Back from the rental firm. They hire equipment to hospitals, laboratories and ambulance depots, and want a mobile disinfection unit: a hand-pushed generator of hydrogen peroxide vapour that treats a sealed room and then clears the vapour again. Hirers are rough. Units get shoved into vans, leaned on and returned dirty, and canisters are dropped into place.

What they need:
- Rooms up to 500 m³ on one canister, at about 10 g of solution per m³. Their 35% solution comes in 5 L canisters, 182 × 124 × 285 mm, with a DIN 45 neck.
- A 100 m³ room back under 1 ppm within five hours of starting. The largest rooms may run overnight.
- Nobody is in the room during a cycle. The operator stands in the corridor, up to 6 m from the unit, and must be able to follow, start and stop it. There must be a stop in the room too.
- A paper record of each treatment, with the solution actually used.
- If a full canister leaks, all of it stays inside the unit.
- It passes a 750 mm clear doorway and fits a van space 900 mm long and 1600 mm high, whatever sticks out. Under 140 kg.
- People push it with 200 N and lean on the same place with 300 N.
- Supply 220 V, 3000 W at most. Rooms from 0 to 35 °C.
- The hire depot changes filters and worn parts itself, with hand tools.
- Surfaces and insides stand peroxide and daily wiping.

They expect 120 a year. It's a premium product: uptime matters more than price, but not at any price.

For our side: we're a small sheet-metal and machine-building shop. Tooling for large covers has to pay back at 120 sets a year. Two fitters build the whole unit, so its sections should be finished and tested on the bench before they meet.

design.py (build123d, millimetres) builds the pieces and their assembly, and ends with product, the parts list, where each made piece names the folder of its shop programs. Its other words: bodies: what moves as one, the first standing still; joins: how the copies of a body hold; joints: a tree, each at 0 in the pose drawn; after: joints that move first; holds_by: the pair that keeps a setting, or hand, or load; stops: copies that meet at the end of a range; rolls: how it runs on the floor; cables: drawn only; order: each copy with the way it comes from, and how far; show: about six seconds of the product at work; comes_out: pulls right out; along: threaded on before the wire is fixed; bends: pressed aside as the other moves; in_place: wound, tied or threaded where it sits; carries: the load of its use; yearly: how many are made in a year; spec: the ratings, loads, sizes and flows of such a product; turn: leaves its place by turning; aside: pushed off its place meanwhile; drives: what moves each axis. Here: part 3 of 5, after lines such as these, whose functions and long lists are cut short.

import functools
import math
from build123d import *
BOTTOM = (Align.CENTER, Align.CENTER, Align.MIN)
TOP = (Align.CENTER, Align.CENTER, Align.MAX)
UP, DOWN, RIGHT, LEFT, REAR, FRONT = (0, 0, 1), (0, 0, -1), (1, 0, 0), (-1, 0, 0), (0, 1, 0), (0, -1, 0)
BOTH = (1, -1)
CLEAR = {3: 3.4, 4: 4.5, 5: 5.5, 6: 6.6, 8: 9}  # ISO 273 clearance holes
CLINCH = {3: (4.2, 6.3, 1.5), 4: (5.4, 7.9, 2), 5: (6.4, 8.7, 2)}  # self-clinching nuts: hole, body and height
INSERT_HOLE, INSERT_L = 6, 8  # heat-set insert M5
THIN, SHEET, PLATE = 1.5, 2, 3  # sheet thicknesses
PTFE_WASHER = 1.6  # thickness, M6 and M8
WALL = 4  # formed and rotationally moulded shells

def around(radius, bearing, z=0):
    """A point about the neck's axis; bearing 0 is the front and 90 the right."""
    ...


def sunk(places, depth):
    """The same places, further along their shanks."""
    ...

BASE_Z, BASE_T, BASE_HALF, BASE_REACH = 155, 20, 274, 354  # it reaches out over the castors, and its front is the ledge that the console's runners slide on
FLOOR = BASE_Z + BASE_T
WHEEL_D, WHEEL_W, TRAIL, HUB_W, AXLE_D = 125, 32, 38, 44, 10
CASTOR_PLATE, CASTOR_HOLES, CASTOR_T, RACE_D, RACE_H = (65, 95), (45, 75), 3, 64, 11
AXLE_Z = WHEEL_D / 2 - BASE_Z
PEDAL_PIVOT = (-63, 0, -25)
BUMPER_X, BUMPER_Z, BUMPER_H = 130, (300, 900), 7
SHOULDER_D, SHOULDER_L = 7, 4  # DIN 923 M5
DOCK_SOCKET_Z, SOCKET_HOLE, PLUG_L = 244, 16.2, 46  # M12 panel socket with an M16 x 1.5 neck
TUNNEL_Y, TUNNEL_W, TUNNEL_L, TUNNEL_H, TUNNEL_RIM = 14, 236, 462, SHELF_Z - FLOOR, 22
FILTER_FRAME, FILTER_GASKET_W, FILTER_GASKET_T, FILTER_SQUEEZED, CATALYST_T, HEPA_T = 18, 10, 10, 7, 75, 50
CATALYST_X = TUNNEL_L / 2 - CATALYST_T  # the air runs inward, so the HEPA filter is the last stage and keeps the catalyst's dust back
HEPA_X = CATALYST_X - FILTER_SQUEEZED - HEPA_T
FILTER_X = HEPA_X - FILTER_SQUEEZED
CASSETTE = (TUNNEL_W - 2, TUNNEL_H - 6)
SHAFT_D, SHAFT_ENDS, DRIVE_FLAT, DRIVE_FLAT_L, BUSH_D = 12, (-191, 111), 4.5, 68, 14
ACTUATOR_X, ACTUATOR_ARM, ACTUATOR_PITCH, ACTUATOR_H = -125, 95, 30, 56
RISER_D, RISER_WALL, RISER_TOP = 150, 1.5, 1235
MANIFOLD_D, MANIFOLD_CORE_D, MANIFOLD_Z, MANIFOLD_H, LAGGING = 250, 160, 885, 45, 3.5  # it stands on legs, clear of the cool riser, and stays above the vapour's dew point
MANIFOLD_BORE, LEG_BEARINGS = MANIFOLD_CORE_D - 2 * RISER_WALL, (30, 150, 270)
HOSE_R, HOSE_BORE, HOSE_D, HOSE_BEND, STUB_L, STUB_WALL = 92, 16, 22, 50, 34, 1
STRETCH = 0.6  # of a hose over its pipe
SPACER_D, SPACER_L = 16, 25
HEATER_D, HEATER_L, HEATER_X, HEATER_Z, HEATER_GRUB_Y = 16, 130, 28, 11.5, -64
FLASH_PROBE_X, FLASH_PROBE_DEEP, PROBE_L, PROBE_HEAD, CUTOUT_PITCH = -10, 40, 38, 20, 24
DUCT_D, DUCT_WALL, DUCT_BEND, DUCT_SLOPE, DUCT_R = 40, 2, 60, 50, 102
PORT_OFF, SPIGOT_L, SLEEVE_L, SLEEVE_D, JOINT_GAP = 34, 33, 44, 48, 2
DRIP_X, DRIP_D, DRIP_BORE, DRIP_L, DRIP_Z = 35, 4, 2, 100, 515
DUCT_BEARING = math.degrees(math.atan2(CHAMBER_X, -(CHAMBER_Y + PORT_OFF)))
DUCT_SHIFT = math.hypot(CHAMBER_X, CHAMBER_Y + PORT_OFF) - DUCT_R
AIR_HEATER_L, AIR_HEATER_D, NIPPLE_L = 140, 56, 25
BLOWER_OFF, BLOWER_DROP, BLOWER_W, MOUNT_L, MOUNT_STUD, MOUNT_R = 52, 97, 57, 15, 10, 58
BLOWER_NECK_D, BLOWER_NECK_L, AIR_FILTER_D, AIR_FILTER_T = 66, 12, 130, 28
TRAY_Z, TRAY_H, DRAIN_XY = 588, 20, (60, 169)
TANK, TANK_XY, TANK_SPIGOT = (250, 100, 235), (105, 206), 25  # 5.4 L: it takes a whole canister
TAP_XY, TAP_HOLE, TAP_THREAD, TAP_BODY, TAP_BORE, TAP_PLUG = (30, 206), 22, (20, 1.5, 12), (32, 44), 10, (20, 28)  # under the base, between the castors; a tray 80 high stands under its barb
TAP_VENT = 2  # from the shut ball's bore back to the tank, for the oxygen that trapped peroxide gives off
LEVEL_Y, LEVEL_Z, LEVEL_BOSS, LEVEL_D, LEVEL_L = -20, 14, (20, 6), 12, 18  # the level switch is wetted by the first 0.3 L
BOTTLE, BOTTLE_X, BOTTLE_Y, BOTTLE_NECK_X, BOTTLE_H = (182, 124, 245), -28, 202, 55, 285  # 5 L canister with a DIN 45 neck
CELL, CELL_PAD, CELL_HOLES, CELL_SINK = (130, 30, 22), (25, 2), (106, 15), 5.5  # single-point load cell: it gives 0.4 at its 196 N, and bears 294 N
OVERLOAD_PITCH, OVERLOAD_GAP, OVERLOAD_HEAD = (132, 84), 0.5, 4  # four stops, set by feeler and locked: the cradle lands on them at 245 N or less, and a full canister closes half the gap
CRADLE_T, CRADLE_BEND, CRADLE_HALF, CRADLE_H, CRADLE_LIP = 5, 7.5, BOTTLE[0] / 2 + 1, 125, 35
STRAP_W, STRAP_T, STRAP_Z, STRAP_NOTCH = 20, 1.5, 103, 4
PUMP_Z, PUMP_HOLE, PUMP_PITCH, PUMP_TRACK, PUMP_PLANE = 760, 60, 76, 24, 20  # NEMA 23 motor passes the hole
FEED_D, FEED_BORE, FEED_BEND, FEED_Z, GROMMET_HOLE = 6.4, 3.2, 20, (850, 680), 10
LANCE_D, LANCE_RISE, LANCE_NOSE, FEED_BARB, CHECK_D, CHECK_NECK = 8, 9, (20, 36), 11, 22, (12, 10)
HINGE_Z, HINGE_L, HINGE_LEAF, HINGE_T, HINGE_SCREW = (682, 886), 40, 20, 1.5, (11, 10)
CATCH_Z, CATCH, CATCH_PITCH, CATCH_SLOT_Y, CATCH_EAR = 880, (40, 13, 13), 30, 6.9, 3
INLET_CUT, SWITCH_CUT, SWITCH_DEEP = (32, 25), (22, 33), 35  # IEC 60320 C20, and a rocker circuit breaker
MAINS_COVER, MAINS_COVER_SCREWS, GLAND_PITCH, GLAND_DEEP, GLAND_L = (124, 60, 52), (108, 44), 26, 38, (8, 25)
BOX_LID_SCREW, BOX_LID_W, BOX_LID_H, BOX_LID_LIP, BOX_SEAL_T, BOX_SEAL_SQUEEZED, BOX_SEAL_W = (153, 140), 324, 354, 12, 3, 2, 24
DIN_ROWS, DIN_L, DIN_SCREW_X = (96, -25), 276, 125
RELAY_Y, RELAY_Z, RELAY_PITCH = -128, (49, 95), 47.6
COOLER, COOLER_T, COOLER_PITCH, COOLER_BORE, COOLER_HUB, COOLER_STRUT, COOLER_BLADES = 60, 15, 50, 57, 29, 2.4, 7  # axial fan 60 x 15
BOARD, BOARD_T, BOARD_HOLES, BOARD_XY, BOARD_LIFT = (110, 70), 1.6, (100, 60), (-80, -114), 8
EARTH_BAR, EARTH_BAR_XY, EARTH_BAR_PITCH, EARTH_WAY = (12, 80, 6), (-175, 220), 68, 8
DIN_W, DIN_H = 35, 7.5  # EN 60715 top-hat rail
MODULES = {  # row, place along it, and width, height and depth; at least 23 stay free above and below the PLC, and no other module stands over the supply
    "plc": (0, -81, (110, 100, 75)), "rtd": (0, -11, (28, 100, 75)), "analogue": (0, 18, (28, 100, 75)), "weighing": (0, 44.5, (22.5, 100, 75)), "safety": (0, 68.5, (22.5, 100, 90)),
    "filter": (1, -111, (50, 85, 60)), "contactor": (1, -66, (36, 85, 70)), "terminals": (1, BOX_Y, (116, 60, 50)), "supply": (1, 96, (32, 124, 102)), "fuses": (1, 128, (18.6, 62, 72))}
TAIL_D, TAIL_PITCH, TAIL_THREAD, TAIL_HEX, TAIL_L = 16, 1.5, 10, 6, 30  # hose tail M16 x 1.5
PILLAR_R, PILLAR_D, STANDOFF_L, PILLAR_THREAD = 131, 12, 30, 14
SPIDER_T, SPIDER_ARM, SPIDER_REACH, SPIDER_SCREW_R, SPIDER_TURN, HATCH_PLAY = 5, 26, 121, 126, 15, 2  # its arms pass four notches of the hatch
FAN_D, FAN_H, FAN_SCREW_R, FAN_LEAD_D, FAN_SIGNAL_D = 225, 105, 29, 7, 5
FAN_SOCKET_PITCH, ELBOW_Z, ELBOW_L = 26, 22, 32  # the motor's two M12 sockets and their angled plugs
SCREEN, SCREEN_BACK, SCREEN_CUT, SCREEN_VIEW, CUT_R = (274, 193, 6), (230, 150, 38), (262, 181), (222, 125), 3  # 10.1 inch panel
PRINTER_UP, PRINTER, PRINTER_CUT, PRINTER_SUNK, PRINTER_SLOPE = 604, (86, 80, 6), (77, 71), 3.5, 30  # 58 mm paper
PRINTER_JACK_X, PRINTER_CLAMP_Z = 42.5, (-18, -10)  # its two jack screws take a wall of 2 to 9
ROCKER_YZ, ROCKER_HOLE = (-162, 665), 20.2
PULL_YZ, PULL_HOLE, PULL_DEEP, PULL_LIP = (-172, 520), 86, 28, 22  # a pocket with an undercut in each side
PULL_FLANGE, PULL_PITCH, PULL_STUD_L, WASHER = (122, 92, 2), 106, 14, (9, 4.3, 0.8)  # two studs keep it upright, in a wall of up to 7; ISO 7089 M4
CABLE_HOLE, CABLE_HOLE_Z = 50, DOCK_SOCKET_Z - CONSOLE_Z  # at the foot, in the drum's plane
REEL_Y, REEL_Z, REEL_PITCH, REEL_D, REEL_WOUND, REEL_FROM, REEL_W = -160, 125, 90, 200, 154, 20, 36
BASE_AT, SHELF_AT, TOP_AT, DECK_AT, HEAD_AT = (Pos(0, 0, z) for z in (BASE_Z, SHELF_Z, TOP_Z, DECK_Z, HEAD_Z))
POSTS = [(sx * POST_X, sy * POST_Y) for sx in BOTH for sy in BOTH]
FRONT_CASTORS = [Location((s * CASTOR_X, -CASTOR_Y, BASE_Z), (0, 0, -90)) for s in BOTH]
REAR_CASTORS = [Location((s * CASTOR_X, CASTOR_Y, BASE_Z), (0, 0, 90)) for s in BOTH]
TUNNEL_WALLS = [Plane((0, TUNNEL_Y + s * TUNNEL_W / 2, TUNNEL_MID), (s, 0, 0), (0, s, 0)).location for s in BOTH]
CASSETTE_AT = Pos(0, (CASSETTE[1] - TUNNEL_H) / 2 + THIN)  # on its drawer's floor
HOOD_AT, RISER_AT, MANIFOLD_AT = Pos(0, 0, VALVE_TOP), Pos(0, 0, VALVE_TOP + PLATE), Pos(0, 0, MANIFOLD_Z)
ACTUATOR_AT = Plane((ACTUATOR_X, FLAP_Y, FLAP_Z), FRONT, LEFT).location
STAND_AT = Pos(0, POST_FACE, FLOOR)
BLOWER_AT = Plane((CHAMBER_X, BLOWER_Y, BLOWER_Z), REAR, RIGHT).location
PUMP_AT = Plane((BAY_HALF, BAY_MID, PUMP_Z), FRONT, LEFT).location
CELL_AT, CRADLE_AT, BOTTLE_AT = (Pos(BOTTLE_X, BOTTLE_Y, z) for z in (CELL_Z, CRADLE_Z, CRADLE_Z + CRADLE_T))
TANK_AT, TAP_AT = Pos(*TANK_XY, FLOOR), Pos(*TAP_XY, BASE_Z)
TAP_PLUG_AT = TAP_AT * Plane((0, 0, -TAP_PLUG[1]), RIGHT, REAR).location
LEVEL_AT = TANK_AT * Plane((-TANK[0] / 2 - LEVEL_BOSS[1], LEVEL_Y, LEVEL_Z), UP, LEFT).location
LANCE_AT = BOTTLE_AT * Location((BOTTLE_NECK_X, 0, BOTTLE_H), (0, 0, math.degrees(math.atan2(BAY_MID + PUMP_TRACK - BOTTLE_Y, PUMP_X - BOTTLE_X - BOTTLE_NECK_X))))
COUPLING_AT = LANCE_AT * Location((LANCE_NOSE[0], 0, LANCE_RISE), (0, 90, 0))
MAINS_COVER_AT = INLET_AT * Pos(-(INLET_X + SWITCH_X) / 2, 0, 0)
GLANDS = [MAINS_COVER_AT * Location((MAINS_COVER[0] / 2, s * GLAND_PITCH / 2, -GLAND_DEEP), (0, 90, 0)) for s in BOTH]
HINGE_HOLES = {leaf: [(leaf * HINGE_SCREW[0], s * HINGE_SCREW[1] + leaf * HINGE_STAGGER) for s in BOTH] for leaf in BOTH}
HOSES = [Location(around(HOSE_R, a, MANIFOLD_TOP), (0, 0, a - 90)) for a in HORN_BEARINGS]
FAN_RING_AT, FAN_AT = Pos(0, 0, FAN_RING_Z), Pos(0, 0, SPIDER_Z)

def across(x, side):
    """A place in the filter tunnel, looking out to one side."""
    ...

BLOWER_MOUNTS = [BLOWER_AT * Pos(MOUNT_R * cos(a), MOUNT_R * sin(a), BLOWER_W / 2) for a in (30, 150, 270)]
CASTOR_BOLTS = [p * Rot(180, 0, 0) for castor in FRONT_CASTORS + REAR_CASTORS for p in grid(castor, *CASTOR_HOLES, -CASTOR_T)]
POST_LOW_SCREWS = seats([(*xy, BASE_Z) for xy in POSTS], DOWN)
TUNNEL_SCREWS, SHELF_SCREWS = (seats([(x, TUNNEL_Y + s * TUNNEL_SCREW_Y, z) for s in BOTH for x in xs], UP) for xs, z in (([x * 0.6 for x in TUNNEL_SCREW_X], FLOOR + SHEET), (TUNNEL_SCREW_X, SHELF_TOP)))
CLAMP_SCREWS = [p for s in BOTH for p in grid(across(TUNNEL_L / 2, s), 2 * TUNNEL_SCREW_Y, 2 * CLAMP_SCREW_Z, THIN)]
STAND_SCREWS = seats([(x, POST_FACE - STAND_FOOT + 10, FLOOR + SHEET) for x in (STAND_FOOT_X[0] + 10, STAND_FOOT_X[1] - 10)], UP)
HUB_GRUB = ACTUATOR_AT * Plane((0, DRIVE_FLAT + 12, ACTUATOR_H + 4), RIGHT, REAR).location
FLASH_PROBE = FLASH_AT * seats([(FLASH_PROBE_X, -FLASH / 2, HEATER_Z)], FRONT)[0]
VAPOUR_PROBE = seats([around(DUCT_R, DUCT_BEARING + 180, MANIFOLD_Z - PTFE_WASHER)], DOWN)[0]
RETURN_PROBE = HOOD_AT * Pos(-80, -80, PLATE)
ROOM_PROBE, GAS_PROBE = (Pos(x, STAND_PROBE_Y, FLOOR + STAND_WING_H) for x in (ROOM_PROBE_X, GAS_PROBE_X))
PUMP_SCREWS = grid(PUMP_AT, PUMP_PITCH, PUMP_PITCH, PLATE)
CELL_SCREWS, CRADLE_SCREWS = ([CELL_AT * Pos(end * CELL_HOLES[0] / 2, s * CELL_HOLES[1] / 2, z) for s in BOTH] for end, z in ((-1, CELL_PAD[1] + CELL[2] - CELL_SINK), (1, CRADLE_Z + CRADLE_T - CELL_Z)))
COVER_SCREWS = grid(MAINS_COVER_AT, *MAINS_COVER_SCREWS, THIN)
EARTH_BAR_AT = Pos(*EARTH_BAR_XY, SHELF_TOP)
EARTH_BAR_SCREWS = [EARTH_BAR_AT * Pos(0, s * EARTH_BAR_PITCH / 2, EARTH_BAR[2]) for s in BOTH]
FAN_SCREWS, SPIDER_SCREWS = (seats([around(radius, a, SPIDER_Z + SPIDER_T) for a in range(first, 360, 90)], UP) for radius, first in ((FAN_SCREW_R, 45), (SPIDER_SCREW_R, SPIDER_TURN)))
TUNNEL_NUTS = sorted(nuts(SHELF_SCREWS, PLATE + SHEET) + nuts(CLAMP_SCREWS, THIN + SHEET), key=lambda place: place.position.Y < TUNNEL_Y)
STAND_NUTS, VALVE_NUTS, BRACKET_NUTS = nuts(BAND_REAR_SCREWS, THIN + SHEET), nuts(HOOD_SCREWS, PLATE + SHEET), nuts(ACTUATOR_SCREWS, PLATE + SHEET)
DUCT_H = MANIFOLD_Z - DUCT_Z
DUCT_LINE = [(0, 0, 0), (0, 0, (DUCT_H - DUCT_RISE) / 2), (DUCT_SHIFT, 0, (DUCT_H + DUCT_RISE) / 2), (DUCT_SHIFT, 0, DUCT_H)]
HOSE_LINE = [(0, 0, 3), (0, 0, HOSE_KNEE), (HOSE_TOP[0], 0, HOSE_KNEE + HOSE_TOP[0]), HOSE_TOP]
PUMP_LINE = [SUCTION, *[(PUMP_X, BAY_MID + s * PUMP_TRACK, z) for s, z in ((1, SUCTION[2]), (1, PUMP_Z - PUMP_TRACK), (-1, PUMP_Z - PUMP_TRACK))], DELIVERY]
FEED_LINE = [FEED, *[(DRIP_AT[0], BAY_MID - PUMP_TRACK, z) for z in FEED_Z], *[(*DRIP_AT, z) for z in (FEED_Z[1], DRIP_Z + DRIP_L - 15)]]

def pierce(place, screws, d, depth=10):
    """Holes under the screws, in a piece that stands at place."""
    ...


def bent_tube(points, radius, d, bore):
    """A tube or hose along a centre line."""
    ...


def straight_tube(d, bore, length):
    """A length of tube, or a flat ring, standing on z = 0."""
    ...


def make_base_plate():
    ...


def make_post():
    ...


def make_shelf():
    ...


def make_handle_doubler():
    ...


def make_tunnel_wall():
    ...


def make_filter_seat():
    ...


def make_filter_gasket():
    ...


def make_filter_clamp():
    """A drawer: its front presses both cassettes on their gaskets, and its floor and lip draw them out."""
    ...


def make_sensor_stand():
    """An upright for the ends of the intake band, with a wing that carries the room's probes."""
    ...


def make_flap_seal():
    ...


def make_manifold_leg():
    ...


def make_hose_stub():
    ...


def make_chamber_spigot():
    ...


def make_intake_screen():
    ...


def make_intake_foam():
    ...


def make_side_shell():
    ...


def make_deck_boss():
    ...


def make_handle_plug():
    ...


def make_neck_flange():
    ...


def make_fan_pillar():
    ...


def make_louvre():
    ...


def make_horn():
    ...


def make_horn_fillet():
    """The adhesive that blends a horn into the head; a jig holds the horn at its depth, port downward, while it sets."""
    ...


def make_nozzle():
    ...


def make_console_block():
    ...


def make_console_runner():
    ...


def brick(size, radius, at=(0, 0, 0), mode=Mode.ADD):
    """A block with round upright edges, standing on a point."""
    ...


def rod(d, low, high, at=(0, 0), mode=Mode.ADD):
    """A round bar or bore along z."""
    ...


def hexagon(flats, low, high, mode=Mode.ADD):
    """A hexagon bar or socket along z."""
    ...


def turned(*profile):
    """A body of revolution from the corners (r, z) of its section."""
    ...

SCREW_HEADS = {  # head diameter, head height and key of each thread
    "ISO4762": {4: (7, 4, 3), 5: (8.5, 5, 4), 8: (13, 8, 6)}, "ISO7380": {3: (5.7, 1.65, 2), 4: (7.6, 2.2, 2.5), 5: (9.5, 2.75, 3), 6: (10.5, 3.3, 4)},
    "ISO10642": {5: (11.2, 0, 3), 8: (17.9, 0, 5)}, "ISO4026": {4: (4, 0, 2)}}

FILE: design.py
def make_screw(standard, m, length):
    head, high, key = SCREW_HEADS[standard][m]
    with BuildPart() as screw:
        with BuildSketch(Plane.XZ):
            with BuildLine():
                Polyline((0, high), (0, -length), (0.39 * m, -length), (m / 2, 0.11 * m - length))
                if standard == "ISO7380":
                    Polyline((m / 2, 0.11 * m - length), (m / 2, 0), (head / 2, 0), (head / 2, 0.15 * high))
                    RadiusArc((head / 2, 0.15 * high), (0.4 * m, high), -head / 2)
                    Line((0.4 * m, high), (0, high))
                elif standard == "ISO4762":
                    Polyline((m / 2, 0.11 * m - length), (m / 2, 0), (head / 2, 0), (head / 2, 0.9 * high), (0.45 * head, high), (0, high))
                else:
                    Polyline((m / 2, 0.11 * m - length), *[(m / 2, (m - head) / 2)] * (head > m), (head / 2, 0), (0, 0))
            make_face()
        revolve()
        hexagon(key, high - 0.35 * m, high, Mode.SUBTRACT)
    return screw.part


def make_hexagon_bolt(m, flats, high, length):
    with BuildPart() as bolt:
        add(turned((0, -length), (0.39 * m, -length), (m / 2, 0.11 * m - length), (m / 2, 0), (0, 0)))
        hexagon(flats, 0, high)
    return bolt.part


def make_nut(m, flats, high):
    with BuildPart() as nut:
        hexagon(flats, 0, high)
        Hole(m / 2)
    return nut.part


def make_lock_nut():
    with BuildPart() as nut:
        hexagon(7, 0, 3.2)
        rod(6.2, 3.2, 5)
        Hole(2)
    return nut.part


def make_clinch_nut(m):
    hole, body, high = CLINCH[m]
    return turned((m / 2, -0.9), (hole / 2, -0.9), (hole / 2, 0), (body / 2, 0), (body / 2, high), (m / 2, high))


def make_clinch_stud():
    return turned((0, 0), (2.5, 0), (2.5, 9.4), (1.9, 10), (0, 10))


def make_shoulder_screw():
    with BuildPart() as screw:
        rod(5, -7, 0)
        rod(SHOULDER_D, 0, SHOULDER_L)
        rod(11, SHOULDER_L, SHOULDER_L + 2.7)
        with Locations((0, 0, SHOULDER_L + 2.7)):
            Box(11, 1.2, 1.3, align=TOP, mode=Mode.SUBTRACT)
    return screw.part


def make_insert():
    return turned((2.5, -INSERT_L), (INSERT_HOLE / 2, -INSERT_L), (INSERT_HOLE / 2, 0), (2.5, 0))


def make_standoff(m, flats, length, stud, thread):
    with BuildPart() as standoff:
        hexagon(flats, 0, length)
        rod(m, -stud, 0)
        rod(m, length - thread, length, mode=Mode.SUBTRACT)
    return standoff.part


def make_castor_plate():
    crown = CASTOR_T + RACE_H + CASTOR_T
    with BuildPart() as plate:
        brick((*CASTOR_PLATE, CASTOR_T), 7.5, (0, 0, -CASTOR_T))
        with GridLocations(*CASTOR_HOLES, 2, 2):
            Hole(CLEAR[8] / 2)
        add(turned((0, -CASTOR_T), (23, -CASTOR_T), (29, -8), (6, -8), (6, -crown - 0.2), (9, -crown - 0.2), (6, -crown - 3), (0, -crown - 3)))  # upper race and king pin
    return plate.part


def make_castor_fork():
    top, width = -CASTOR_T - RACE_H, HUB_W + 2 * CASTOR_T
    with BuildPart() as fork:
        with BuildSketch(Plane.YZ):  # a crown and two legs
            with Locations((0, top - BASE_Z)):
                RectangleRounded(width, 2 * BASE_Z, 7.5)
                RectangleRounded(HUB_W, 2 * (BASE_Z - CASTOR_T), 4.5, mode=Mode.SUBTRACT)
        extrude(amount=WHEEL_D, both=True)
        with BuildSketch(Plane.XZ):
            Polygon((RACE_D / 2, top), (-RACE_D / 2, top), (PEDAL_PIVOT[0] - 5, PEDAL_PIVOT[2] + 5), (-TRAIL - 13, AXLE_Z - 13), (8 - TRAIL, AXLE_Z - 13), (RACE_D / 2, top - RACE_H), align=None)
        extrude(amount=width, both=True, mode=Mode.INTERSECT)
        with Locations((-RACE_D / 2 - WHEEL_D / 2, 0, top)):  # the crown is open behind
            Box(WHEEL_D, HUB_W, 6 * CASTOR_T, mode=Mode.SUBTRACT)
        add(turned((0, top), (RACE_D / 2, top), (29, top + 5.5), (0, top + 5.5)))  # lower race
        Hole(6.1)
        with Locations(Location((-TRAIL, 0, AXLE_Z), (90, 0, 0))):  # axle bolt, with its head and nut
            Cylinder(AXLE_D / 2, width + 16)
        for side in BOTH:
            with BuildSketch(Plane((-TRAIL, side * width / 2, AXLE_Z), RIGHT, (0, side, 0))):
                RegularPolygon(8, 6, major_radius=False)
            extrude(amount=6.5)
        with Locations(Location(PEDAL_PIVOT, (90, 0, 0))):  # rivet
            Cylinder(2.5, width + 2)
    return fork.part


def make_castor_wheel():
    with BuildPart() as wheel:
        with Locations(Location((-TRAIL, 0, AXLE_Z), (90, 0, 0))):
            Cylinder(WHEEL_D / 2, WHEEL_W)
            fillet(wheel.edges().filter_by(GeomType.CIRCLE), 4)
            with Locations(*[(0, 0, s * WHEEL_W / 2) for s in BOTH]):
                Cylinder(0.38 * WHEEL_D, 4, mode=Mode.SUBTRACT)
                Cylinder(0.33 * WHEEL_D, 0.6 * WHEEL_W, mode=Mode.SUBTRACT)
            Cylinder(AXLE_D + 1, HUB_W - 0.4)
            Cylinder(AXLE_D / 2 + 0.1, HUB_W, mode=Mode.SUBTRACT)
    return wheel.part


def make_castor_pedal():
    with BuildPart() as pedal:
        with BuildSketch(Plane.XZ):
            with Locations((PEDAL_PIVOT[0], PEDAL_PIVOT[2])):
                Polygon((0, 4), (-23, -1), (-61, -11), (-61, -14), (-22, -3.5), (0, -4), align=None)
                Circle(4)
                Circle(2.6, mode=Mode.SUBTRACT)
        extrude(amount=HUB_W / 2 - 0.4, both=True)
    return pedal.part


def make_cassette(depth, pitch):
    """A framed filter whose pleats or cells show on both faces."""
    field = [side - 2 * FILTER_FRAME for side in CASSETTE]
    with BuildPart() as cassette:
        Box(*CASSETTE, depth, align=BOTTOM)
        fillet(cassette.edges().filter_by(Axis.X), 2)
        with Locations((0, 0, 0), (0, 0, depth)):
            with GridLocations(pitch, 0, int(field[0] / pitch), 1):
                Box(pitch - 3, field[1], 12, mode=Mode.SUBTRACT)
    return cassette.part


def make_bush():
    return turned((6.04, -8), (BUSH_D / 2 - 0.4, -8), (BUSH_D / 2, -7.2), (BUSH_D / 2, 0), (10, 0), (10, 1), (6.04, 1))


def make_actuator_case():
    with BuildPart() as case:
        brick((112, 66, ACTUATOR_H), 14, (28, 0, 0))
        brick((30, ACTUATOR_PITCH + 12, PLATE), 4, (ACTUATOR_ARM - 7, 0, 0))  # lug against turning
        Hole(12.2)
        with Locations(*[(ACTUATOR_ARM, s * ACTUATOR_PITCH / 2) for s in BOTH]):
            Hole(CLEAR[4] / 2)
    return case.part


def make_actuator_hub():
    with BuildPart() as hub:
        with BuildSketch() as bore:
            Circle(SHAFT_D / 2)
            with Locations((0, DRIVE_FLAT)):
                Rectangle(SHAFT_D, SHAFT_D, align=(Align.CENTER, Align.MIN), mode=Mode.SUBTRACT)
        rod(24, 0, ACTUATOR_H + 0.2)
        rod(32, ACTUATOR_H + 0.2, ACTUATOR_H + 8)
        extrude(bore.sketch, ACTUATOR_H + 8, mode=Mode.SUBTRACT)
        pierce(ACTUATOR_AT, [HUB_GRUB], 4, 14)
    return hub.part


def make_cartridge_heater():
    with BuildPart() as heater:
        rod(HEATER_D - 0.03, -HEATER_L, 0)
        for s in BOTH:
            rod(2.6, 0, PROBE_HEAD, (s * 3, 0))
    return heater.part


def make_cutout():
    with BuildPart() as cutout:
        rod(16, 0, 13)
        brick((CUTOUT_PITCH + 8, 9, 1), 4)
        with GridLocations(CUTOUT_PITCH, 0, 2, 1):
            Hole(CLEAR[3] / 2)
        rod(12, 13, 22)  # potted leads
    return cutout.part


def make_probe():
    with BuildPart() as probe:
        rod(4, -PROBE_L, 0)
        rod(6, -10, PROBE_HEAD)
        hexagon(10, 0, 6)
    return probe.part


def make_gas_probe():
    return turned((0, -118), (9, -118), (9, -14), (10, -14), (10, 0), (13, 0), (13, 12), (8, 12), (8, 18), (6, 18), (6, 9), (0, 9))


def make_lagging():
    line = [(0, 0, SLEEVE_L / 2 + 2), *DUCT_LINE[1:3], (DUCT_SHIFT, 0, DUCT_H - LAGGING - 0.5)]
    return bent_tube(line, DUCT_BEND, DUCT_D + 2 * LAGGING, DUCT_D)


def make_manifold_lagging():
    inner, outer, top = MANIFOLD_CORE_D / 2, MANIFOLD_D / 2, MANIFOLD_H + LAGGING
    with BuildPart() as jacket:
        add(turned((inner, -LAGGING), (outer + LAGGING, -LAGGING), (outer + LAGGING, top), (inner, top), (inner, MANIFOLD_H), (outer, MANIFOLD_H), (outer, 0), (inner, 0)))
        pierce(MANIFOLD_AT, sunk(HOSES, -LAGGING), HOSE_D + 4, LAGGING)
        for bearing, d in [(DUCT_BEARING, DUCT_D + 2), *[(a, HOSE_BORE + 4) for a in (*LEG_BEARINGS, DUCT_BEARING + 180)]]:
            rod(d, -LAGGING, 0, around(DUCT_R, bearing)[:2], Mode.SUBTRACT)
    return jacket.part


def make_hose_tail():
    bore, barb = HOSE_BORE / 2 - 1.5, HOSE_BORE / 2
    with BuildPart() as tail:
        add(turned((bore, -TAIL_THREAD), (TAIL_D / 2, -TAIL_THREAD), (TAIL_D / 2, 0), (barb, TAIL_L - 6), (barb + 0.5, TAIL_L - 6), (barb - 0.5, TAIL_L), (bore, TAIL_L)))
        hexagon(19, 0, TAIL_HEX)
        Hole(bore)
    return tail.part


def make_hose_clip(d):
    with BuildPart() as clip:
        rod(d + 1.4, -4.5, 4.5)
        with Locations(Location((d / 2 + 4, 0, 0), (90, 0, 0))):  # worm and its housing
            Cylinder(4.5, 14)
            Cylinder(3, 24)
        Hole(d / 2)
    return clip.part


def make_air_heater():
    with BuildPart() as heater:
        rod(DUCT_D, 0, AIR_HEATER_L)
        rod(AIR_HEATER_D, NIPPLE_L, AIR_HEATER_L - NIPPLE_L)
        brick((40, 36, 50), 4, (0, -35, AIR_HEATER_L / 2 - 25))  # terminal box
        Hole(DUCT_D / 2 - DUCT_WALL)
    return heater.part


def make_blower_scroll():
    half = BLOWER_W / 2
    with BuildPart() as scroll:
        rod(144, -half, half)
        rod(76, half, half + 30)  # motor
        with Locations(Location((BLOWER_OFF, 0, 0), (90, 0, 0))):
            Cylinder(DUCT_D / 2 - 0.01, BLOWER_DROP, align=BOTTOM)
            Cylinder(DUCT_D / 2 - DUCT_WALL, BLOWER_DROP, align=BOTTOM, mode=Mode.SUBTRACT)
        rod(138, 3 - half, half - 12, mode=Mode.SUBTRACT)
        rod(BLOWER_NECK_D, -half - BLOWER_NECK_L, -half)
        rod(60, -half - BLOWER_NECK_L, 0, mode=Mode.SUBTRACT)
        with Locations((0, 0, -half)):  # finger guard of the inlet
            with GridLocations(10, 0, 5, 1):
                Box(1.6, 64, 1.6, align=BOTTOM)
        rod(8.1, 0, half + 26, mode=Mode.SUBTRACT)
        pierce(BLOWER_AT, BLOWER_MOUNTS, 4, MOUNT_STUD + 1.5)
    return scroll.part


def make_air_filter():
    with BuildPart() as disc:
        rod(AIR_FILTER_D, -AIR_FILTER_T, 0)
        rod(BLOWER_NECK_D - STRETCH, -BLOWER_NECK_L, 0, mode=Mode.SUBTRACT)
        rod(AIR_FILTER_D - 6, -BLOWER_NECK_L - 3, 2 - BLOWER_NECK_L, mode=Mode.SUBTRACT)
        with BuildSketch(Plane.XY.offset(-AIR_FILTER_T)):
            with GridLocations(8, 0, 15, 1):
                Rectangle(4, AIR_FILTER_D)
            Circle(AIR_FILTER_D / 2 - 4, mode=Mode.INTERSECT)
        extrude(amount=AIR_FILTER_T - BLOWER_NECK_L, mode=Mode.SUBTRACT)
    return disc.part


def blades(inner, outer, count, low, high):
    """Backward-curved blades between two radii."""
    with BuildSketch(Plane.XY.offset(low)) as row:
        with PolarLocations(0, count):
            SlotArc(Edge.make_three_point_arc(around(inner, 0), around((inner + outer) / 2, 26), around(outer - 2, 42)), 2.5)
    extrude(row.sketch, high - low)


def make_blower_impeller():
    half = BLOWER_W / 2
    with BuildPart() as impeller:
        rod(120, half - 15.5, half - 13.5)
        rod(8, half - 13.5, half + 25.8)
        blades(30, 60, 9, 5 - half, half - 15.5)
    return impeller.part


def make_rubber_mount():
    return turned((0, -MOUNT_STUD), (2, -MOUNT_STUD), (2, 0), (7.5, 0), (7.5, MOUNT_L), (2, MOUNT_L), (2, MOUNT_L + MOUNT_STUD), (0, MOUNT_L + MOUNT_STUD))


def make_fan_stator():
    with BuildPart() as stator:
        rod(78, -12, 0)
        rod(72, -58, -12)
        rod(10.1, -58, -20, mode=Mode.SUBTRACT)
        pierce(FAN_AT, FAN_SCREWS, 4, SPIDER_T + 8)
        for s in BOTH:  # M12 sockets
            rod(16, 0, 4, (0, s * FAN_SOCKET_PITCH / 2))
            rod(12, -5, 4, (0, s * FAN_SOCKET_PITCH / 2), Mode.SUBTRACT)
    return stator.part


def make_fan_impeller():
    rim, eye, back = FAN_D / 2, RISER_D / 2 + 3, -28
    with BuildPart() as impeller:
        add(turned((0, -20.2), (5, -20.2), (5, -60), (36.5, -60), (36.5, -13), (46, -13), (46, back), (rim, back), (rim, back - 2), (46, back - 2), (46, -66), (0, -66)))  # outer rotor
        add(turned((eye, -FAN_H), (eye + 2, -FAN_H), (eye + 2, 9 - FAN_H), (eye + 8, 15 - FAN_H), (rim, 18 - FAN_H), (rim, 20 - FAN_H), (eye + 7, 17 - FAN_H), (eye, 10 - FAN_H)))  # shroud
        blades(eye + 4, rim, 7, 18.5 - FAN_H, back - 1)
    return impeller.part


def make_cooler_frame():
    with BuildPart() as frame:
        brick((COOLER, COOLER, COOLER_T), 4)
        Hole(COOLER_BORE / 2)
        rod(COOLER_HUB, 0, COOLER_STRUT)  # the motor's base, on three struts
        with PolarLocations((COOLER_HUB + COOLER_BORE) / 4, 3, -90):
            Box((COOLER_BORE - COOLER_HUB) / 2 + 2, 3.8, COOLER_STRUT, align=BOTTOM)
        rod(3, 0, COOLER_T - 3)
        with GridLocations(COOLER_PITCH, COOLER_PITCH, 2, 2):
            Hole(CLEAR[4] / 2)
    return frame.part


def make_cooler_rotor():
    low, high = COOLER_STRUT + 0.4, COOLER_T - 0.5
    with BuildPart() as rotor:
        rod(COOLER_HUB, low, high)
        with Locations(*[Rot(0, 0, 360 * k / COOLER_BLADES) * Location(((COOLER_HUB + COOLER_BORE) / 4 - 2, 0, (low + high) / 2), (45, 0, 0)) for k in range(COOLER_BLADES)]):
            Box((COOLER_BORE - COOLER_HUB) / 2 + 1, 13, 1)
        rod(3.1, low, COOLER_T - 2.8, mode=Mode.SUBTRACT)
    return rotor.part


def make_pump_body():
    track = PUMP_TRACK + FEED_D / 2
    with BuildPart() as pump:
        brick((56, 56, 56), 6, (0, 0, -56))  # NEMA 23 motor
        brick((PUMP_PITCH + 12, PUMP_PITCH + 12, PLATE), 6)
        brick((66, 66, PUMP_PLANE + 12), 14)
        rod(2 * track, PUMP_PLANE - 8, PUMP_PLANE + 8, mode=Mode.SUBTRACT)
        for s in BOTH:  # the tube's two ways out
            brick((FEED_D + 0.2, 40, FEED_D + 0.2), 1, (s * PUMP_TRACK, 16, PUMP_PLANE - FEED_D / 2 - 0.1), Mode.SUBTRACT)
        rod(8.1, -40, PUMP_PLANE, mode=Mode.SUBTRACT)
        pierce(PUMP_AT, PUMP_SCREWS, CLEAR[4], PLATE)
    return pump.part


def make_pump_rotor():
    with BuildPart() as rotor:
        rod(8, -39.8, PUMP_PLANE)
        rod(36, PUMP_PLANE - 7.5, PUMP_PLANE + 7.5)
        for bearing in range(0, 360, 120):  # three rollers
            rod(12, PUMP_PLANE - 7, PUMP_PLANE + 7, around(PUMP_TRACK - 6, bearing)[:2])
    return rotor.part


def make_pump_tube():
    return bent_tube(PUMP_LINE, [FEED_BEND, PUMP_TRACK, PUMP_TRACK], FEED_D, FEED_BORE)


def make_feed_tube():
    return bent_tube(FEED_LINE, FEED_BEND, FEED_D, FEED_BORE)


def make_lance():
    """A rigid suction pipe through the canister's cap, with the socket of a coupling on its elbow."""
    with BuildPart() as lance:
        rod(LANCE_D, 6 - BOTTLE_H, 0)
        rod(16, 0, LANCE_RISE + 7)
        with Locations(Location((0, 0, LANCE_RISE), (0, 90, 0))):
            Cylinder(6.5, LANCE_NOSE[0], align=BOTTOM)
            Cylinder(2, LANCE_NOSE[0], align=BOTTOM, mode=Mode.SUBTRACT)
        with Locations(LANCE_AT.inverse() * COUPLING_AT):
            Cylinder(4, 10, align=TOP, mode=Mode.SUBTRACT)
        rod(5, -BOTTLE_H, LANCE_RISE + 3, mode=Mode.SUBTRACT)
    return lance.part


def make_coupling():
    body, bore = LANCE_NOSE[1] - LANCE_NOSE[0], DRIP_BORE / 2
    return turned((bore, -10), (4.02, -10), (4.02, 0), (6.5, 0), (6.5, body), (DRIP_D / 2, body), (DRIP_D / 2, body + FEED_BARB), (bore, body + FEED_BARB))


def make_check_valve():
    with BuildPart() as valve:
        rod(CHECK_D, 0, PUMP_PLANE + 10)
        rod(CHECK_NECK[0], -CHECK_NECK[1], 0)
        rod(DRIP_D, -CHECK_NECK[1] - FEED_BARB, 0)
        with Locations(Location((0, 0, PUMP_PLANE), (90, 0, 0))):
            Cylinder(DRIP_D / 2, CHECK_D / 2 + FEED_BARB, align=BOTTOM)
            Cylinder(DRIP_BORE / 2, CHECK_D / 2 + FEED_BARB, align=BOTTOM, mode=Mode.SUBTRACT)
        rod(DRIP_BORE, -CHECK_NECK[1] - FEED_BARB, PUMP_PLANE, mode=Mode.SUBTRACT)
        rod(10, PUMP_PLANE - 4, PUMP_PLANE + 4, mode=Mode.SUBTRACT)
    return valve.part


def make_load_cell():
    length, width, high = CELL
    with BuildPart() as cell:
        with Locations((0, 0, CELL_PAD[1])):
            Box(*CELL, align=BOTTOM)
        with Locations(((CELL_PAD[0] - length) / 2, 0, 0), ((length - CELL_PAD[0]) / 2, 0, CELL_PAD[1] + high)):
            Box(CELL_PAD[0], width, CELL_PAD[1], align=BOTTOM)
        with BuildSketch(Plane.XZ):
            with Locations((0, CELL_PAD[1] + high / 2)):
                SlotOverall(60, high - 6)
        extrude(amount=width, both=True, mode=Mode.SUBTRACT)
        pierce(CELL_AT, CELL_SCREWS, CLEAR[5], high)
        pierce(CELL_AT, sunk(CELL_SCREWS, -CELL_SINK), 9.5, CELL_SINK)
        pierce(CELL_AT, CRADLE_SCREWS, 5, high)
    return cell.part


def make_strap():
    """Drawn tight round the cradle's cheeks and the canister."""
    cheek, corner = (CRADLE_HALF + CRADLE_T, BOTTLE[1] / 2 - CRADLE_BEND - STRAP_NOTCH), (BOTTLE[0] / 2 - 14, BOTTLE[1] / 2)
    with BuildPart() as strap:
        with BuildSketch() as loop:
            inner = Polygon(*[(sx * x, sy * y) for sx, sy in ((1, 1), (-1, 1), (-1, -1), (1, -1)) for x, y in (cheek, corner)[::sx * sy]], align=None)
            offset(amount=STRAP_T)
            add(inner, mode=Mode.SUBTRACT)
        extrude(amount=STRAP_W / 2, both=True)
    return strap.part

def make_tank():
    spigot, outlet = ((xy[0] - TANK_XY[0], xy[1] - TANK_XY[1]) for xy in (DRAIN_XY, TAP_XY))
    top, low, level = TANK[2], -BASE_T - TAP_THREAD[2], TANK_AT.inverse() * LEVEL_AT
    with BuildPart() as tank:
        brick(TANK, 20)
        rod(HOSE_BORE, top, top + TANK_SPIGOT, spigot)
        rod(30, top, top + 16, (80, 0))  # vent
        rod(TAP_THREAD[0], low, 0, outlet)
        with Locations(level):
            Cylinder(LEVEL_BOSS[0] / 2, LEVEL_BOSS[1] + 1, align=TOP)
        brick([side - 4 for side in TANK], 18, (0, 0, 2), Mode.SUBTRACT)
        rod(HOSE_BORE - 4, top - 3, top + TANK_SPIGOT, spigot, Mode.SUBTRACT)
        rod(TAP_BORE, low, 3, outlet, Mode.SUBTRACT)
        pierce(TANK_AT, [LEVEL_AT], LEVEL_D, LEVEL_BOSS[1] + 3)
    return tank.part


def make_level_switch():
    with BuildPart() as switch:
        add(turned((0, -14), (4, -9), (LEVEL_D / 2, -9), (LEVEL_D / 2, LEVEL_L), (0, LEVEL_L)))
        hexagon(17, 0, 6)
    return switch.part


def make_tap_body():
    """It screws on the tank's outlet, whose thread is sealed with PTFE tape, and so draws the tank down on the base plate."""
    (d, length), barb = TAP_BODY, HOSE_BORE / 2
    with BuildPart() as body:
        add(turned((0, 0), (d / 2, 0), (d / 2, -length), (barb, -length), (barb, -length - 16), (barb + 0.5, -length - 16), (barb - 0.5, -length - 22), (0, -length - 22)))
        Hole(TAP_BORE / 2)
        rod(TAP_THREAD[0], -TAP_THREAD[2] - 1, 0, mode=Mode.SUBTRACT)
        with Locations(TAP_AT.inverse() * TAP_PLUG_AT * Pos(0, 0, -TAP_BORE)):
            Cylinder(TAP_PLUG[0] / 2 + 0.02, d, align=BOTTOM, mode=Mode.SUBTRACT)
    return body.part


def make_tap_plug():
    out = TAP_BODY[0] / 2 + 2
    with BuildPart() as plug:
        rod(TAP_PLUG[0], 0.02 - TAP_BORE, out)
        brick((40, 8, 12), 3, (0, 0, out))
        with Locations(Rot(0, 90, 0)):
            Cylinder(TAP_BORE / 2, 2 * TAP_PLUG[0], mode=Mode.SUBTRACT)
        with Locations(Rot(90, 0, 0)):
            Cylinder(TAP_VENT / 2, TAP_PLUG[0], align=BOTTOM, mode=Mode.SUBTRACT)
    return plug.part


def make_grommet(panel):
    hole, bore = GROMMET_HOLE / 2, 3.5
    return turned((bore, 1.5), (hole + 2, 1.5), (hole + 2, 0), (hole, 0), (hole, -panel), (hole + 2, -panel), (hole + 2, -panel - 1.5), (bore, -panel - 1.5))


def make_snap_bush():
    hole, bore = CABLE_HOLE / 2, CABLE_HOLE / 2 - 2
    with BuildPart() as bush:
        with BuildSketch(Plane.XZ) as section:
            Polygon((bore, 2), (hole + 2, 2), (hole + 2, 0), (hole - 0.1, 0), (hole - 0.1, -SHEET - 0.02), (hole + 0.4, -SHEET - 0.02), (hole - 0.6, -9), (bore, -9), align=None)
            fillet(section.vertices().group_by(Axis.X)[0], 1.2)
        revolve()
    return bush.part


def make_feed_clip():
    with BuildPart() as clip:
        rod(FEED_D + 1, -2.5, 2.5)
        brick((3, 3, 5), 0.5, (0, FEED_D / 2 + 1.5, -2.5))
        Hole(FEED_D / 2)
    return clip.part


def make_cable_tie():
    """Drawn round a pillar and the fan's two leads."""
    line = Edge.make_line((0, 0), (0, FAN_LEAD_D + FAN_SIGNAL_D + 0.7))
    with BuildPart() as tie:
        with BuildSketch():
            SlotArc(line, PILLAR_D + 2.4)
            SlotArc(line, PILLAR_D, mode=Mode.SUBTRACT)
        extrude(amount=1.8, both=True)
        brick((4.6, 6.4, 6.2), 1, (-PILLAR_D / 2 - 2.8, 4, -3.1))
    return tie.part


def make_bottle():
    with BuildPart() as bottle:
        Box(*BOTTLE, align=BOTTOM)
        fillet(bottle.edges(), 18)
        rod(45, BOTTLE[2] - 2, BOTTLE_H, (BOTTLE_NECK_X, 0))
        rod(54, BOTTLE_H - 22, BOTTLE_H, (BOTTLE_NECK_X, 0))  # vented cap
        with Locations((-28, 0, BOTTLE[2] - 2)):  # grip
            Box(100, 22, 40, align=BOTTOM)
            Box(72, 22, 26, align=BOTTOM, mode=Mode.SUBTRACT)
        with Locations((0, 0, 1.5)):
            room = Box(*[side - 3 for side in BOTTLE], align=BOTTOM, mode=Mode.PRIVATE)
        add(room.fillet(16.5, room.edges()), mode=Mode.SUBTRACT)
        brick((72, 22, 2), 1, (-28, 0, BOTTLE[2] - 2))
        rod(40, BOTTLE[2] - 4, BOTTLE_H - 3, (BOTTLE_NECK_X, 0), Mode.SUBTRACT)
        rod(LANCE_D - 0.04, BOTTLE[2], BOTTLE_H, (BOTTLE_NECK_X, 0), Mode.SUBTRACT)
    return bottle.part


def make_hinge_leaf(side):
    """The leaf on the jamb (1), with the pin, or on the door (-1)."""
    knuckles = [(s * HINGE_L / 3, HINGE_L / 3) for s in BOTH] if side > 0 else [(0, HINGE_L / 3 - 0.4)]
    with BuildPart() as leaf:
        brick((HINGE_LEAF - 4, HINGE_L, HINGE_T), 1, (side * (HINGE_LEAF / 2 + 2), 0, 0))
        for y, length in knuckles:
            with Locations((side * 2.5, y, 0)):
                Box(5, length, HINGE_T, align=BOTTOM)
            with Locations(Location((0, y, 2 * HINGE_T), (90, 0, 0))):
                Cylinder(2 * HINGE_T - 0.1, length)
        with Locations(Location((0, 0, 2 * HINGE_T), (90, 0, 0))):
            Cylinder(1.4 if side > 0 else 1.45, HINGE_L, mode=Mode.ADD if side > 0 else Mode.SUBTRACT)
        with Locations(*HINGE_HOLES[side]):
            Hole(CLEAR[4] / 2)
    return leaf.part


def make_catch():
    length, deep, high = CATCH
    with BuildPart() as catch:
        for size, radius in (((length, deep - 0.8, CATCH_EAR), 3), ((length / 2, deep - 0.8, high), 1)):
            brick(size, radius, (0, CATCH_SLOT_Y, 0))
        brick((16, 4, 9), 0.2, (0, 2, 2))  # poles
        with BuildSketch():
            with Locations(*[(s * CATCH_PITCH / 2, CATCH_SLOT_Y) for s in BOTH]):
                SlotOverall(6, 3.5, rotation=90)
        extrude(amount=CATCH_EAR, mode=Mode.SUBTRACT)
    return catch.part


def snap_in(cut, deep, panel, radius=0.6):
    """The body of a part that snaps into a cut-out, with its two barbs."""
    brick((cut[0] - 0.4, cut[1] - 0.4, deep), radius, (0, 0, -deep))
    for s in BOTH:
        barb = [(s * (cut[0] / 2 + x), -4, -panel - z) for x, z in ((-1, 0.02), (0.5, 0.02), (-1, 6))]
        extrude(Face(Wire.make_polygon(barb)), 8, dir=REAR)


def make_inlet():
    with BuildPart() as inlet:
        brick((INLET_CUT[0] + 4, INLET_CUT[1] + 4, 3), 2)
        snap_in(INLET_CUT, 22, THIN)
        brick((28.2, 20.2, 20), 4, (0, 0, -17), Mode.SUBTRACT)
    return inlet.part


def make_coupler():
    with BuildPart() as coupler:
        brick((28.24, 20.24, 20), 4, (0, 0, -17))
        brick((33, 26, 31), 5, (0, 0, 3))
        rod(15, 34, 48)
    return coupler.part


def make_wall_plug():
    with BuildPart() as plug:
        brick((60, 46, 30), 9, (-12, 0, 0))
        rod(9, 30, 31.5, (-24, 10))  # test and reset keys
        rod(9, 30, 31.5, (-24, -10))
        with Locations((0, 0, 12)):
            with Locations((18, -9), (18, 9), (18, 0, 6)):  # GB 1002 pins, 16 A
                Box(21, 1.8, 8, align=(Align.MIN, Align.CENTER, Align.CENTER))
            with Locations(Location((-50, 0, 0), (0, 90, 0))):
                Cylinder(7, 18)
    return plug.part


def make_main_switch():
    with BuildPart() as switch:
        brick((SWITCH_CUT[0] + 3, SWITCH_CUT[1] + 2, 2.2), 1.5)
        snap_in(SWITCH_CUT, SWITCH_DEEP, THIN)
        with Locations(Location((0, 0, 2.2), (8, 0, 0))):
            Box(18, 26, 6)
    return switch.part


def make_mains_cover():
    """A box without a lid, whose moulded-on seal lies on the back of the inlet plate."""
    length, width, deep = MAINS_COVER
    with BuildPart() as cover:
        brick(MAINS_COVER, 6, (0, 0, -deep))
        brick((length - 8, width - 6, deep - 3), 3, (-1, 0, 3 - deep), Mode.SUBTRACT)
        with GridLocations(*MAINS_COVER_SCREWS, 2, 2):
            Box(11, 11, 12, align=TOP)
        pierce(MAINS_COVER_AT, COVER_SCREWS, 4, THIN + 9)
        pierce(MAINS_COVER_AT, GLANDS, 16, GLAND_L[0])
    return cover.part


def make_gland():
    with BuildPart() as gland:
        add(turned((0, -GLAND_L[0]), (8, -GLAND_L[0]), (8, 0), (7.6, 0), (7.6, 5.5), (10.6, 5.5), (10.6, 19), (7.6, GLAND_L[1]), (0, GLAND_L[1])))
        hexagon(19, 0, 3.5)
        Hole(4)
    return gland.part


def make_rocker():
    hole = ROCKER_HOLE / 2
    with BuildPart() as rocker:
        add(turned((0, 2), (hole + 1.4, 2), (hole + 1.4, 0), (hole - 0.1, 0), (hole - 0.1, -14), (hole - 1.1, -14), (hole - 1.1, -17), (0, -17)))
        with Locations(Location((0, 0, 2.5), (12, 0, 0))):
            Cylinder(8, 6)
    return rocker.part


def make_stop_body():
    return turned((0, -20), (11, -20), (11, 0), (30, 0), (30, 0.8), (14.75, 0.8), (14.75, 11), (7.05, 11), (7.05, -5), (0, -5))


def make_stop_head():
    return turned((0, 0), (7, 0), (7, 20), (15, 20), (20, 27), (20, 35), (14, 39), (0, 39))


def make_stop_contacts():
    with BuildPart() as contacts:
        brick((30, 38, 33), 3, (0, 0, -47))
        rod(22, -20, 0, mode=Mode.SUBTRACT)
    return contacts.part


def make_reset_button():
    return turned((0, -26), (7, -26), (7, -15), (8, -15), (8, 0), (9, 0), (9, 1.2), (8, 2), (0, 2))


def make_socket():
    with BuildPart() as socket:
        hexagon(19, 0, 4)
        rod(16, -15, 0)
        rod(12, -5, 4, mode=Mode.SUBTRACT)
    return socket.part


def make_control_plug():
    return turned((0, -4.5), (6, -4.5), (6, 4), (9.5, 4), (9.5, 16), (10, 16), (10, 36), (6, PLUG_L), (0, PLUG_L))


def make_angled_plug():
    with BuildPart() as plug:
        add(turned((0, -4.5), (6, -4.5), (6, 4), (9.5, 4), (9.5, 13), (8, 13), (8, ELBOW_Z + 8), (0, ELBOW_Z + 8)))
        with Locations(Location((0, 0, ELBOW_Z), (0, -90, 0))):
            Cylinder(7, ELBOW_L, align=BOTTOM)
    return plug.part


def make_din_rail():
    with BuildPart() as rail:
        Box(DIN_L, 27, DIN_H, align=BOTTOM)
        with Locations((0, 0, DIN_H)):
            Box(DIN_L, DIN_W, 1, align=TOP)
        with Locations((0, 0, 1)):
            Box(DIN_L, 25, DIN_H, align=BOTTOM, mode=Mode.SUBTRACT)
        with GridLocations(2 * DIN_SCREW_X, 0, 2, 1):
            Hole(CLEAR[4] / 2)
    return rail.part


def make_module(name):
    """A device that snaps on the rail, with a step for a row of terminals above and below."""
    width, height, depth = MODULES[name][2]
    with BuildPart() as module:
        Box(width, height, depth - 14, align=BOTTOM)
        Box(width, height - 36, depth, align=BOTTOM)
        for s in BOTH:
            hook = [(-width / 2, s * (DIN_W / 2 + y), z) for y, z in ((0.1, 0), (0.1, -1.02), (-0.5, -1.02), (0.5, -4), (2, -4), (2, 0))]
            extrude(Face(Wire.make_polygon(hook)), width, dir=RIGHT)
    return module.part


def make_relay():
    with BuildPart() as relay:
        brick((45, 60, 23), 2)
        with GridLocations(0, RELAY_PITCH, 1, 2):
            Hole(CLEAR[4] / 2)
            with Locations((0, 0, 23)):
                Hole(5, 23 - PLATE)
    return relay.part


def make_ring_terminal():
    with BuildPart() as terminal:
        rod(9.5, -1, 0)
        brick((5, 10, 1), 0.5, (0, 7, -1))
        with Locations(Location((0, 16, 1.5), (90, 0, 0))):
            Cylinder(2.45, 11)
        Hole(2.65)
    return terminal.part


def make_earth_bar():
    with BuildPart() as bar:
        Box(*EARTH_BAR, align=BOTTOM)
        with Locations((0, 0, EARTH_BAR[2])):  # clamping screws
            with GridLocations(0, EARTH_WAY, 1, 7):
                Cylinder(2.8, 3, align=BOTTOM)
        pierce(EARTH_BAR_AT, EARTH_BAR_SCREWS, CLEAR[5])
    return bar.part


def make_screen():
    with BuildPart() as screen:
        brick(SCREEN, 4)
        chamfer(screen.edges().group_by(Axis.Z)[-1], 1.5)
        brick((SCREEN[0] - 26, SCREEN[1] - 26, 1), 2, (0, 0, SCREEN[2] - 1), Mode.SUBTRACT)
        brick((SCREEN_CUT[0] - 1, SCREEN_CUT[1] - 1, 8), CUT_R, (0, 0, -8))
        brick(SCREEN_BACK, 4, (0, 0, -SCREEN_BACK[2]))
    return screen.part


def make_screen_foil():
    with BuildPart() as foil:
        brick((SCREEN[0] - 26, SCREEN[1] - 26, 0.8), 2, (0, 0, SCREEN[2] - 1))
        brick((SCREEN_VIEW[0] + 3, SCREEN_VIEW[1] + 3, SCREEN[2]), 0.5, mode=Mode.SUBTRACT)
    return foil.part


def make_screen_glass():
    with BuildPart() as glass:
        brick((*SCREEN_VIEW, 0.5), 0.5, (0, 0, SCREEN[2] - 1))
    return glass.part


def make_screen_clamp():
    body, collar = SCREEN_BACK[0] / 2, SCREEN_CUT[0] / 2
    with BuildPart() as clamp:
        brick((collar + 7 - body, 14, 12), 1, ((collar + 7 + body) / 2, 0, -20))
        brick((5, 14, 20 - WALL), 1, (collar + 4, 0, -20))
    return clamp.part


def make_printer():
    with BuildPart() as printer:
        brick(PRINTER, 2.5)
        brick((PRINTER[0] - 8, PRINTER[1] - 14, 1), 1, (0, -3, PRINTER[2] - 1), Mode.SUBTRACT)  # seam round the paper's door
        brick((PRINTER[0] - 10, PRINTER[1] - 16, 1), 1, (0, -3, PRINTER[2] - 1))
        brick((7, 16, 2), 1, (34, 18, PRINTER[2] - 1))  # latch
        rod(4, PRINTER[2] - 1, PRINTER[2] + 1, (36, 34))  # feed key
        rod(2, PRINTER[2] - 1, PRINTER[2] + 0.4, (36, 29.5))  # lamp
        brick((PRINTER_CUT[0] - 0.4, PRINTER_CUT[1] - 0.4, 45), CUT_R, (0, 0, -45))
        for s in BOTH:  # pockets for the clamps
            brick((8, 14.2, PRINTER_CLAMP_Z[1] - PRINTER_CLAMP_Z[0]), 0.5, (s * PRINTER_CUT[0] / 2, 0, PRINTER_CLAMP_Z[0]), Mode.SUBTRACT)
    return printer.part


def make_printer_clamp():
    """It hooks in a pocket of the printer, and its screw bears on the back of the wall."""
    inner, outer, (low, high) = PRINTER_CUT[0] / 2 - 3.9, PRINTER_JACK_X + 5, PRINTER_CLAMP_Z
    with BuildPart() as clamp:
        brick((outer - inner, 14, high - low), 1, ((outer + inner) / 2, 0, low))
        rod(4, low, high, (PRINTER_JACK_X, 0), Mode.SUBTRACT)
    return clamp.part


def make_paper():
    with BuildPart() as paper:
        brick((58, 47, 0.2), 0.2, (0, 3, PRINTER[2]))
    return paper.part


def make_pocket_pull():
    hole, bore, (length, width, t) = PULL_HOLE / 2, PULL_HOLE / 2 - 2.5, PULL_FLANGE
    with BuildPart() as pull:
        with BuildSketch():
            SlotOverall(length, width, rotation=90)
        extrude(amount=t)
        add(turned((0, -PULL_DEEP), (hole - 0.7, -PULL_DEEP), (hole - 0.3, 0), (0, 0)))
        rod(2 * bore, 2 - PULL_DEEP, t, mode=Mode.SUBTRACT)
        with BuildSketch(Plane.XY.offset(t)):  # the fingers curl up behind this lip
            Circle(bore + 1)
            split(bisect_by=Plane.XZ.offset(PULL_LIP - bore), keep=Keep.BOTTOM)
        extrude(amount=-3)
        for s in BOTH:
            rod(4, -PULL_STUD_L, 0, (0, s * PULL_PITCH / 2))
    return pull.part


def make_reel_frame():
    with BuildPart() as frame:
        brick((REEL_PITCH + 20, REEL_PITCH + 20, 8), 10)
        rod(60, 8, REEL_FROM - 0.2)  # slip ring
        rod(20, 8, REEL_FROM + REEL_W + 0.2)
        rod(30, REEL_FROM + REEL_W + 0.2, REEL_FROM + REEL_W + 4)
        with GridLocations(REEL_PITCH, REEL_PITCH, 2, 2):
            Hole(2.5)
    return frame.part


def make_reel_drum():
    rim, core, low, high = REEL_D / 2, REEL_WOUND / 2, REEL_FROM, REEL_FROM + REEL_W
    return turned((10.05, low), (rim, low), (rim, low + 3), (core, low + 3), (core, high - 3), (rim, high - 3), (rim, high), (10.05, high))


def make_bumper():
    return turned((0, 0), (10, 0), (8.4, -BUMPER_H), (0, -BUMPER_H))


def make_o_ring(bore, cord):
    with BuildPart() as ring:
        Torus((bore + cord) / 2, cord / 2)
    return ring.part


if __name__ == "__main__":
    m3x6, m4x8, m4x12, m4x16, m5x8, m5x12, m6x12 = (make_screw("ISO7380", *size) for size in ((3, 6), (4, 8), (4, 12), (4, 16), (5, 8), (5, 12), (6, 12)))
    m4x45, m5x16, m5x25, m5x60, m8x20, m8x30 = (make_screw("ISO4762", *size) for size in ((4, 45), (5, 16), (5, 25), (5, 60), (8, 20), (8, 30)))
    sunk_m5x12, sunk_m5x16, sunk_m8x40 = (make_screw("ISO10642", *size) for size in ((5, 12), (5, 16), (8, 40)))
    set_m4x8, set_m4x12, shoulder_screw = make_screw("ISO4026", 4, 8), make_screw("ISO4026", 4, 12), make_shoulder_screw()
    castor_plate, fork, wheel, pedal = make_castor_plate(), make_castor_fork(), make_castor_wheel(), make_castor_pedal()
    post, tunnel_wall, filter_seat, filter_clamp = make_post(), make_tunnel_wall(), make_filter_seat(), make_filter_clamp()
    catalyst, hepa, filter_gasket, seal, bush = make_cassette(CATALYST_T, 9), make_cassette(HEPA_T, 7), make_filter_gasket(), make_flap_seal(), make_bush()
    stub, insulator, leg, spigot, heater, probe = make_hose_stub(), straight_tube(SPACER_D, CLEAR[5], SPACER_L), make_manifold_leg(), make_chamber_spigot(), make_cartridge_heater(), make_probe()
    sleeve, sleeve_clip, hose, hose_clip = straight_tube(SLEEVE_D, DUCT_D - STRETCH, SLEEVE_L), make_hose_clip(SLEEVE_D), bent_tube(HOSE_LINE, HOSE_BEND, HOSE_D, HOSE_BORE - STRETCH), make_hose_clip(HOSE_D)
    mount, lock_nut, insert, probe_nut, socket, socket_nut = make_rubber_mount(), make_lock_nut(), make_insert(), make_nut(6, 10, 3), make_socket(), make_nut(16, 19, 3)
    din_rail, relay, terminal, board_standoff = make_din_rail(), make_relay(), make_ring_terminal(), straight_tube(CLINCH[3][0], 3, SHEET + BOARD_LIFT)
    clinch, stud, earth_nut, doubler, tie = {m: make_clinch_nut(m) for m in CLINCH}, make_clinch_stud(), make_nut(5, 8, 4.7), make_handle_doubler(), make_cable_tie()
    intake, foam, shell, jamb_leaf, door_leaf = make_intake_screen(), make_intake_foam(), make_side_shell(), make_hinge_leaf(1), make_hinge_leaf(-1)
    boss, plug, flange, pillar, standoff = make_deck_boss(), make_handle_plug(), make_neck_flange(), make_fan_pillar(), make_standoff(4, 7, STANDOFF_L, 8, 12)
    louvre, horn, horn_fillet, tail, nozzle, o_ring = make_louvre(), make_horn(), make_horn_fillet(), make_hose_tail(), make_nozzle(), make_o_ring(16, 2)
    control_plug, gland, feed_clip, latch_washer, lid_spacer = make_control_plug(), make_gland(), make_feed_clip(), straight_tube(16, 8.4, PTFE_WASHER), straight_tube(8, 4.3, BOX_SEAL_SQUEEZED)
    block, bumper, runner, pull, screen_clamp = make_console_block(), make_bumper(), make_console_runner(), make_pocket_pull(), make_screen_clamp()
    overload_screw, cooler_frame, cooler_rotor, angled_plug = make_hexagon_bolt(6, 10, OVERLOAD_HEAD, 30), make_cooler_frame(), make_cooler_rotor(), make_angled_plug()
    reset_button, reset_nut, washer, printer_clamp = make_reset_button(), make_nut(16, 19, 3), straight_tube(*WASHER), make_printer_clamp()
    assembly = Compound(children=[
        BASE_AT * make_base_plate(),  # Base plate
        *[Pos(*xy, FLOOR) * post for xy in POSTS],  # Post
        *[place * sunk_m8x40 for place in POST_LOW_SCREWS],  # Post foot screw
        *[place * castor_plate for place in FRONT_CASTORS],  # Front castor plate
        *[place * fork for place in FRONT_CASTORS],  # Front castor fork
        *[place * wheel for place in FRONT_CASTORS],  # Front wheel
        *[place * castor_plate for place in REAR_CASTORS],  # Rear castor plate
        *[place * fork for place in REAR_CASTORS],  # Rear castor fork
        *[place * wheel for place in REAR_CASTORS],  # Rear wheel
        *[place * pedal for place in REAR_CASTORS],  # Brake pedal
        *[place * m8x20 for place in CASTOR_BOLTS],  # Castor bolt, thread lock
        *[place * tunnel_wall for place in TUNNEL_WALLS],  # Tunnel wall
        *[place * clinch[5] for place in TUNNEL_NUTS],  # Tunnel nut
        *[across(FILTER_X - SHEET, s) * filter_seat for s in BOTH],  # Filter seat
        *[place * m5x12 for place in TUNNEL_SCREWS],  # Tunnel screw
        *[across(x, s) * CASSETTE_AT * filter_gasket for x in (FILTER_X, HEPA_X + HEPA_T) for s in BOTH],  # Filter gasket
        *[across(CATALYST_X, s) * CASSETTE_AT * catalyst for s in BOTH],  # Catalyst cassette
        *[across(HEPA_X, s) * CASSETTE_AT * hepa for s in BOTH],  # HEPA filter
        *[across(TUNNEL_L / 2, s) * filter_clamp for s in BOTH],  # Filter clamp
        *[place * m5x12 for place in CLAMP_SCREWS],  # Filter screw
        STAND_AT * make_sensor_stand(),  # Sensor stand
        *[place * clinch[5] for place in STAND_NUTS],  # Stand nut
        *[place * m5x12 for place in STAND_SCREWS],  # Stand screw
        GAS_PROBE * make_gas_probe(),  # Peroxide sensor
        GAS_PROBE * Pos(0, 0, -SHEET - 4) * make_nut(20, 24, 4),  # Peroxide sensor nut
        *[place * probe for place in (FLASH_PROBE, VAPOUR_PROBE, RETURN_PROBE, ROOM_PROBE)],  # Temperature probe
        *[place * probe_nut for place in sunk([RETURN_PROBE], PLATE + 3) + sunk([ROOM_PROBE], SHEET + 3)],  # Probe nut
        VAPOUR_PROBE * Pos(0, 0, -PTFE_WASHER) * straight_tube(12, 6.4, PTFE_WASHER),  # Probe seal
        TANK_AT * make_tank(),  # Catch tank
        LEVEL_AT * make_level_switch(),  # Level switch
        TAP_AT * make_tap_body(),  # Drain valve
        TAP_PLUG_AT * make_tap_plug(),  # Drain valve plug
        SHELF_AT * make_shelf(),  # Shelf
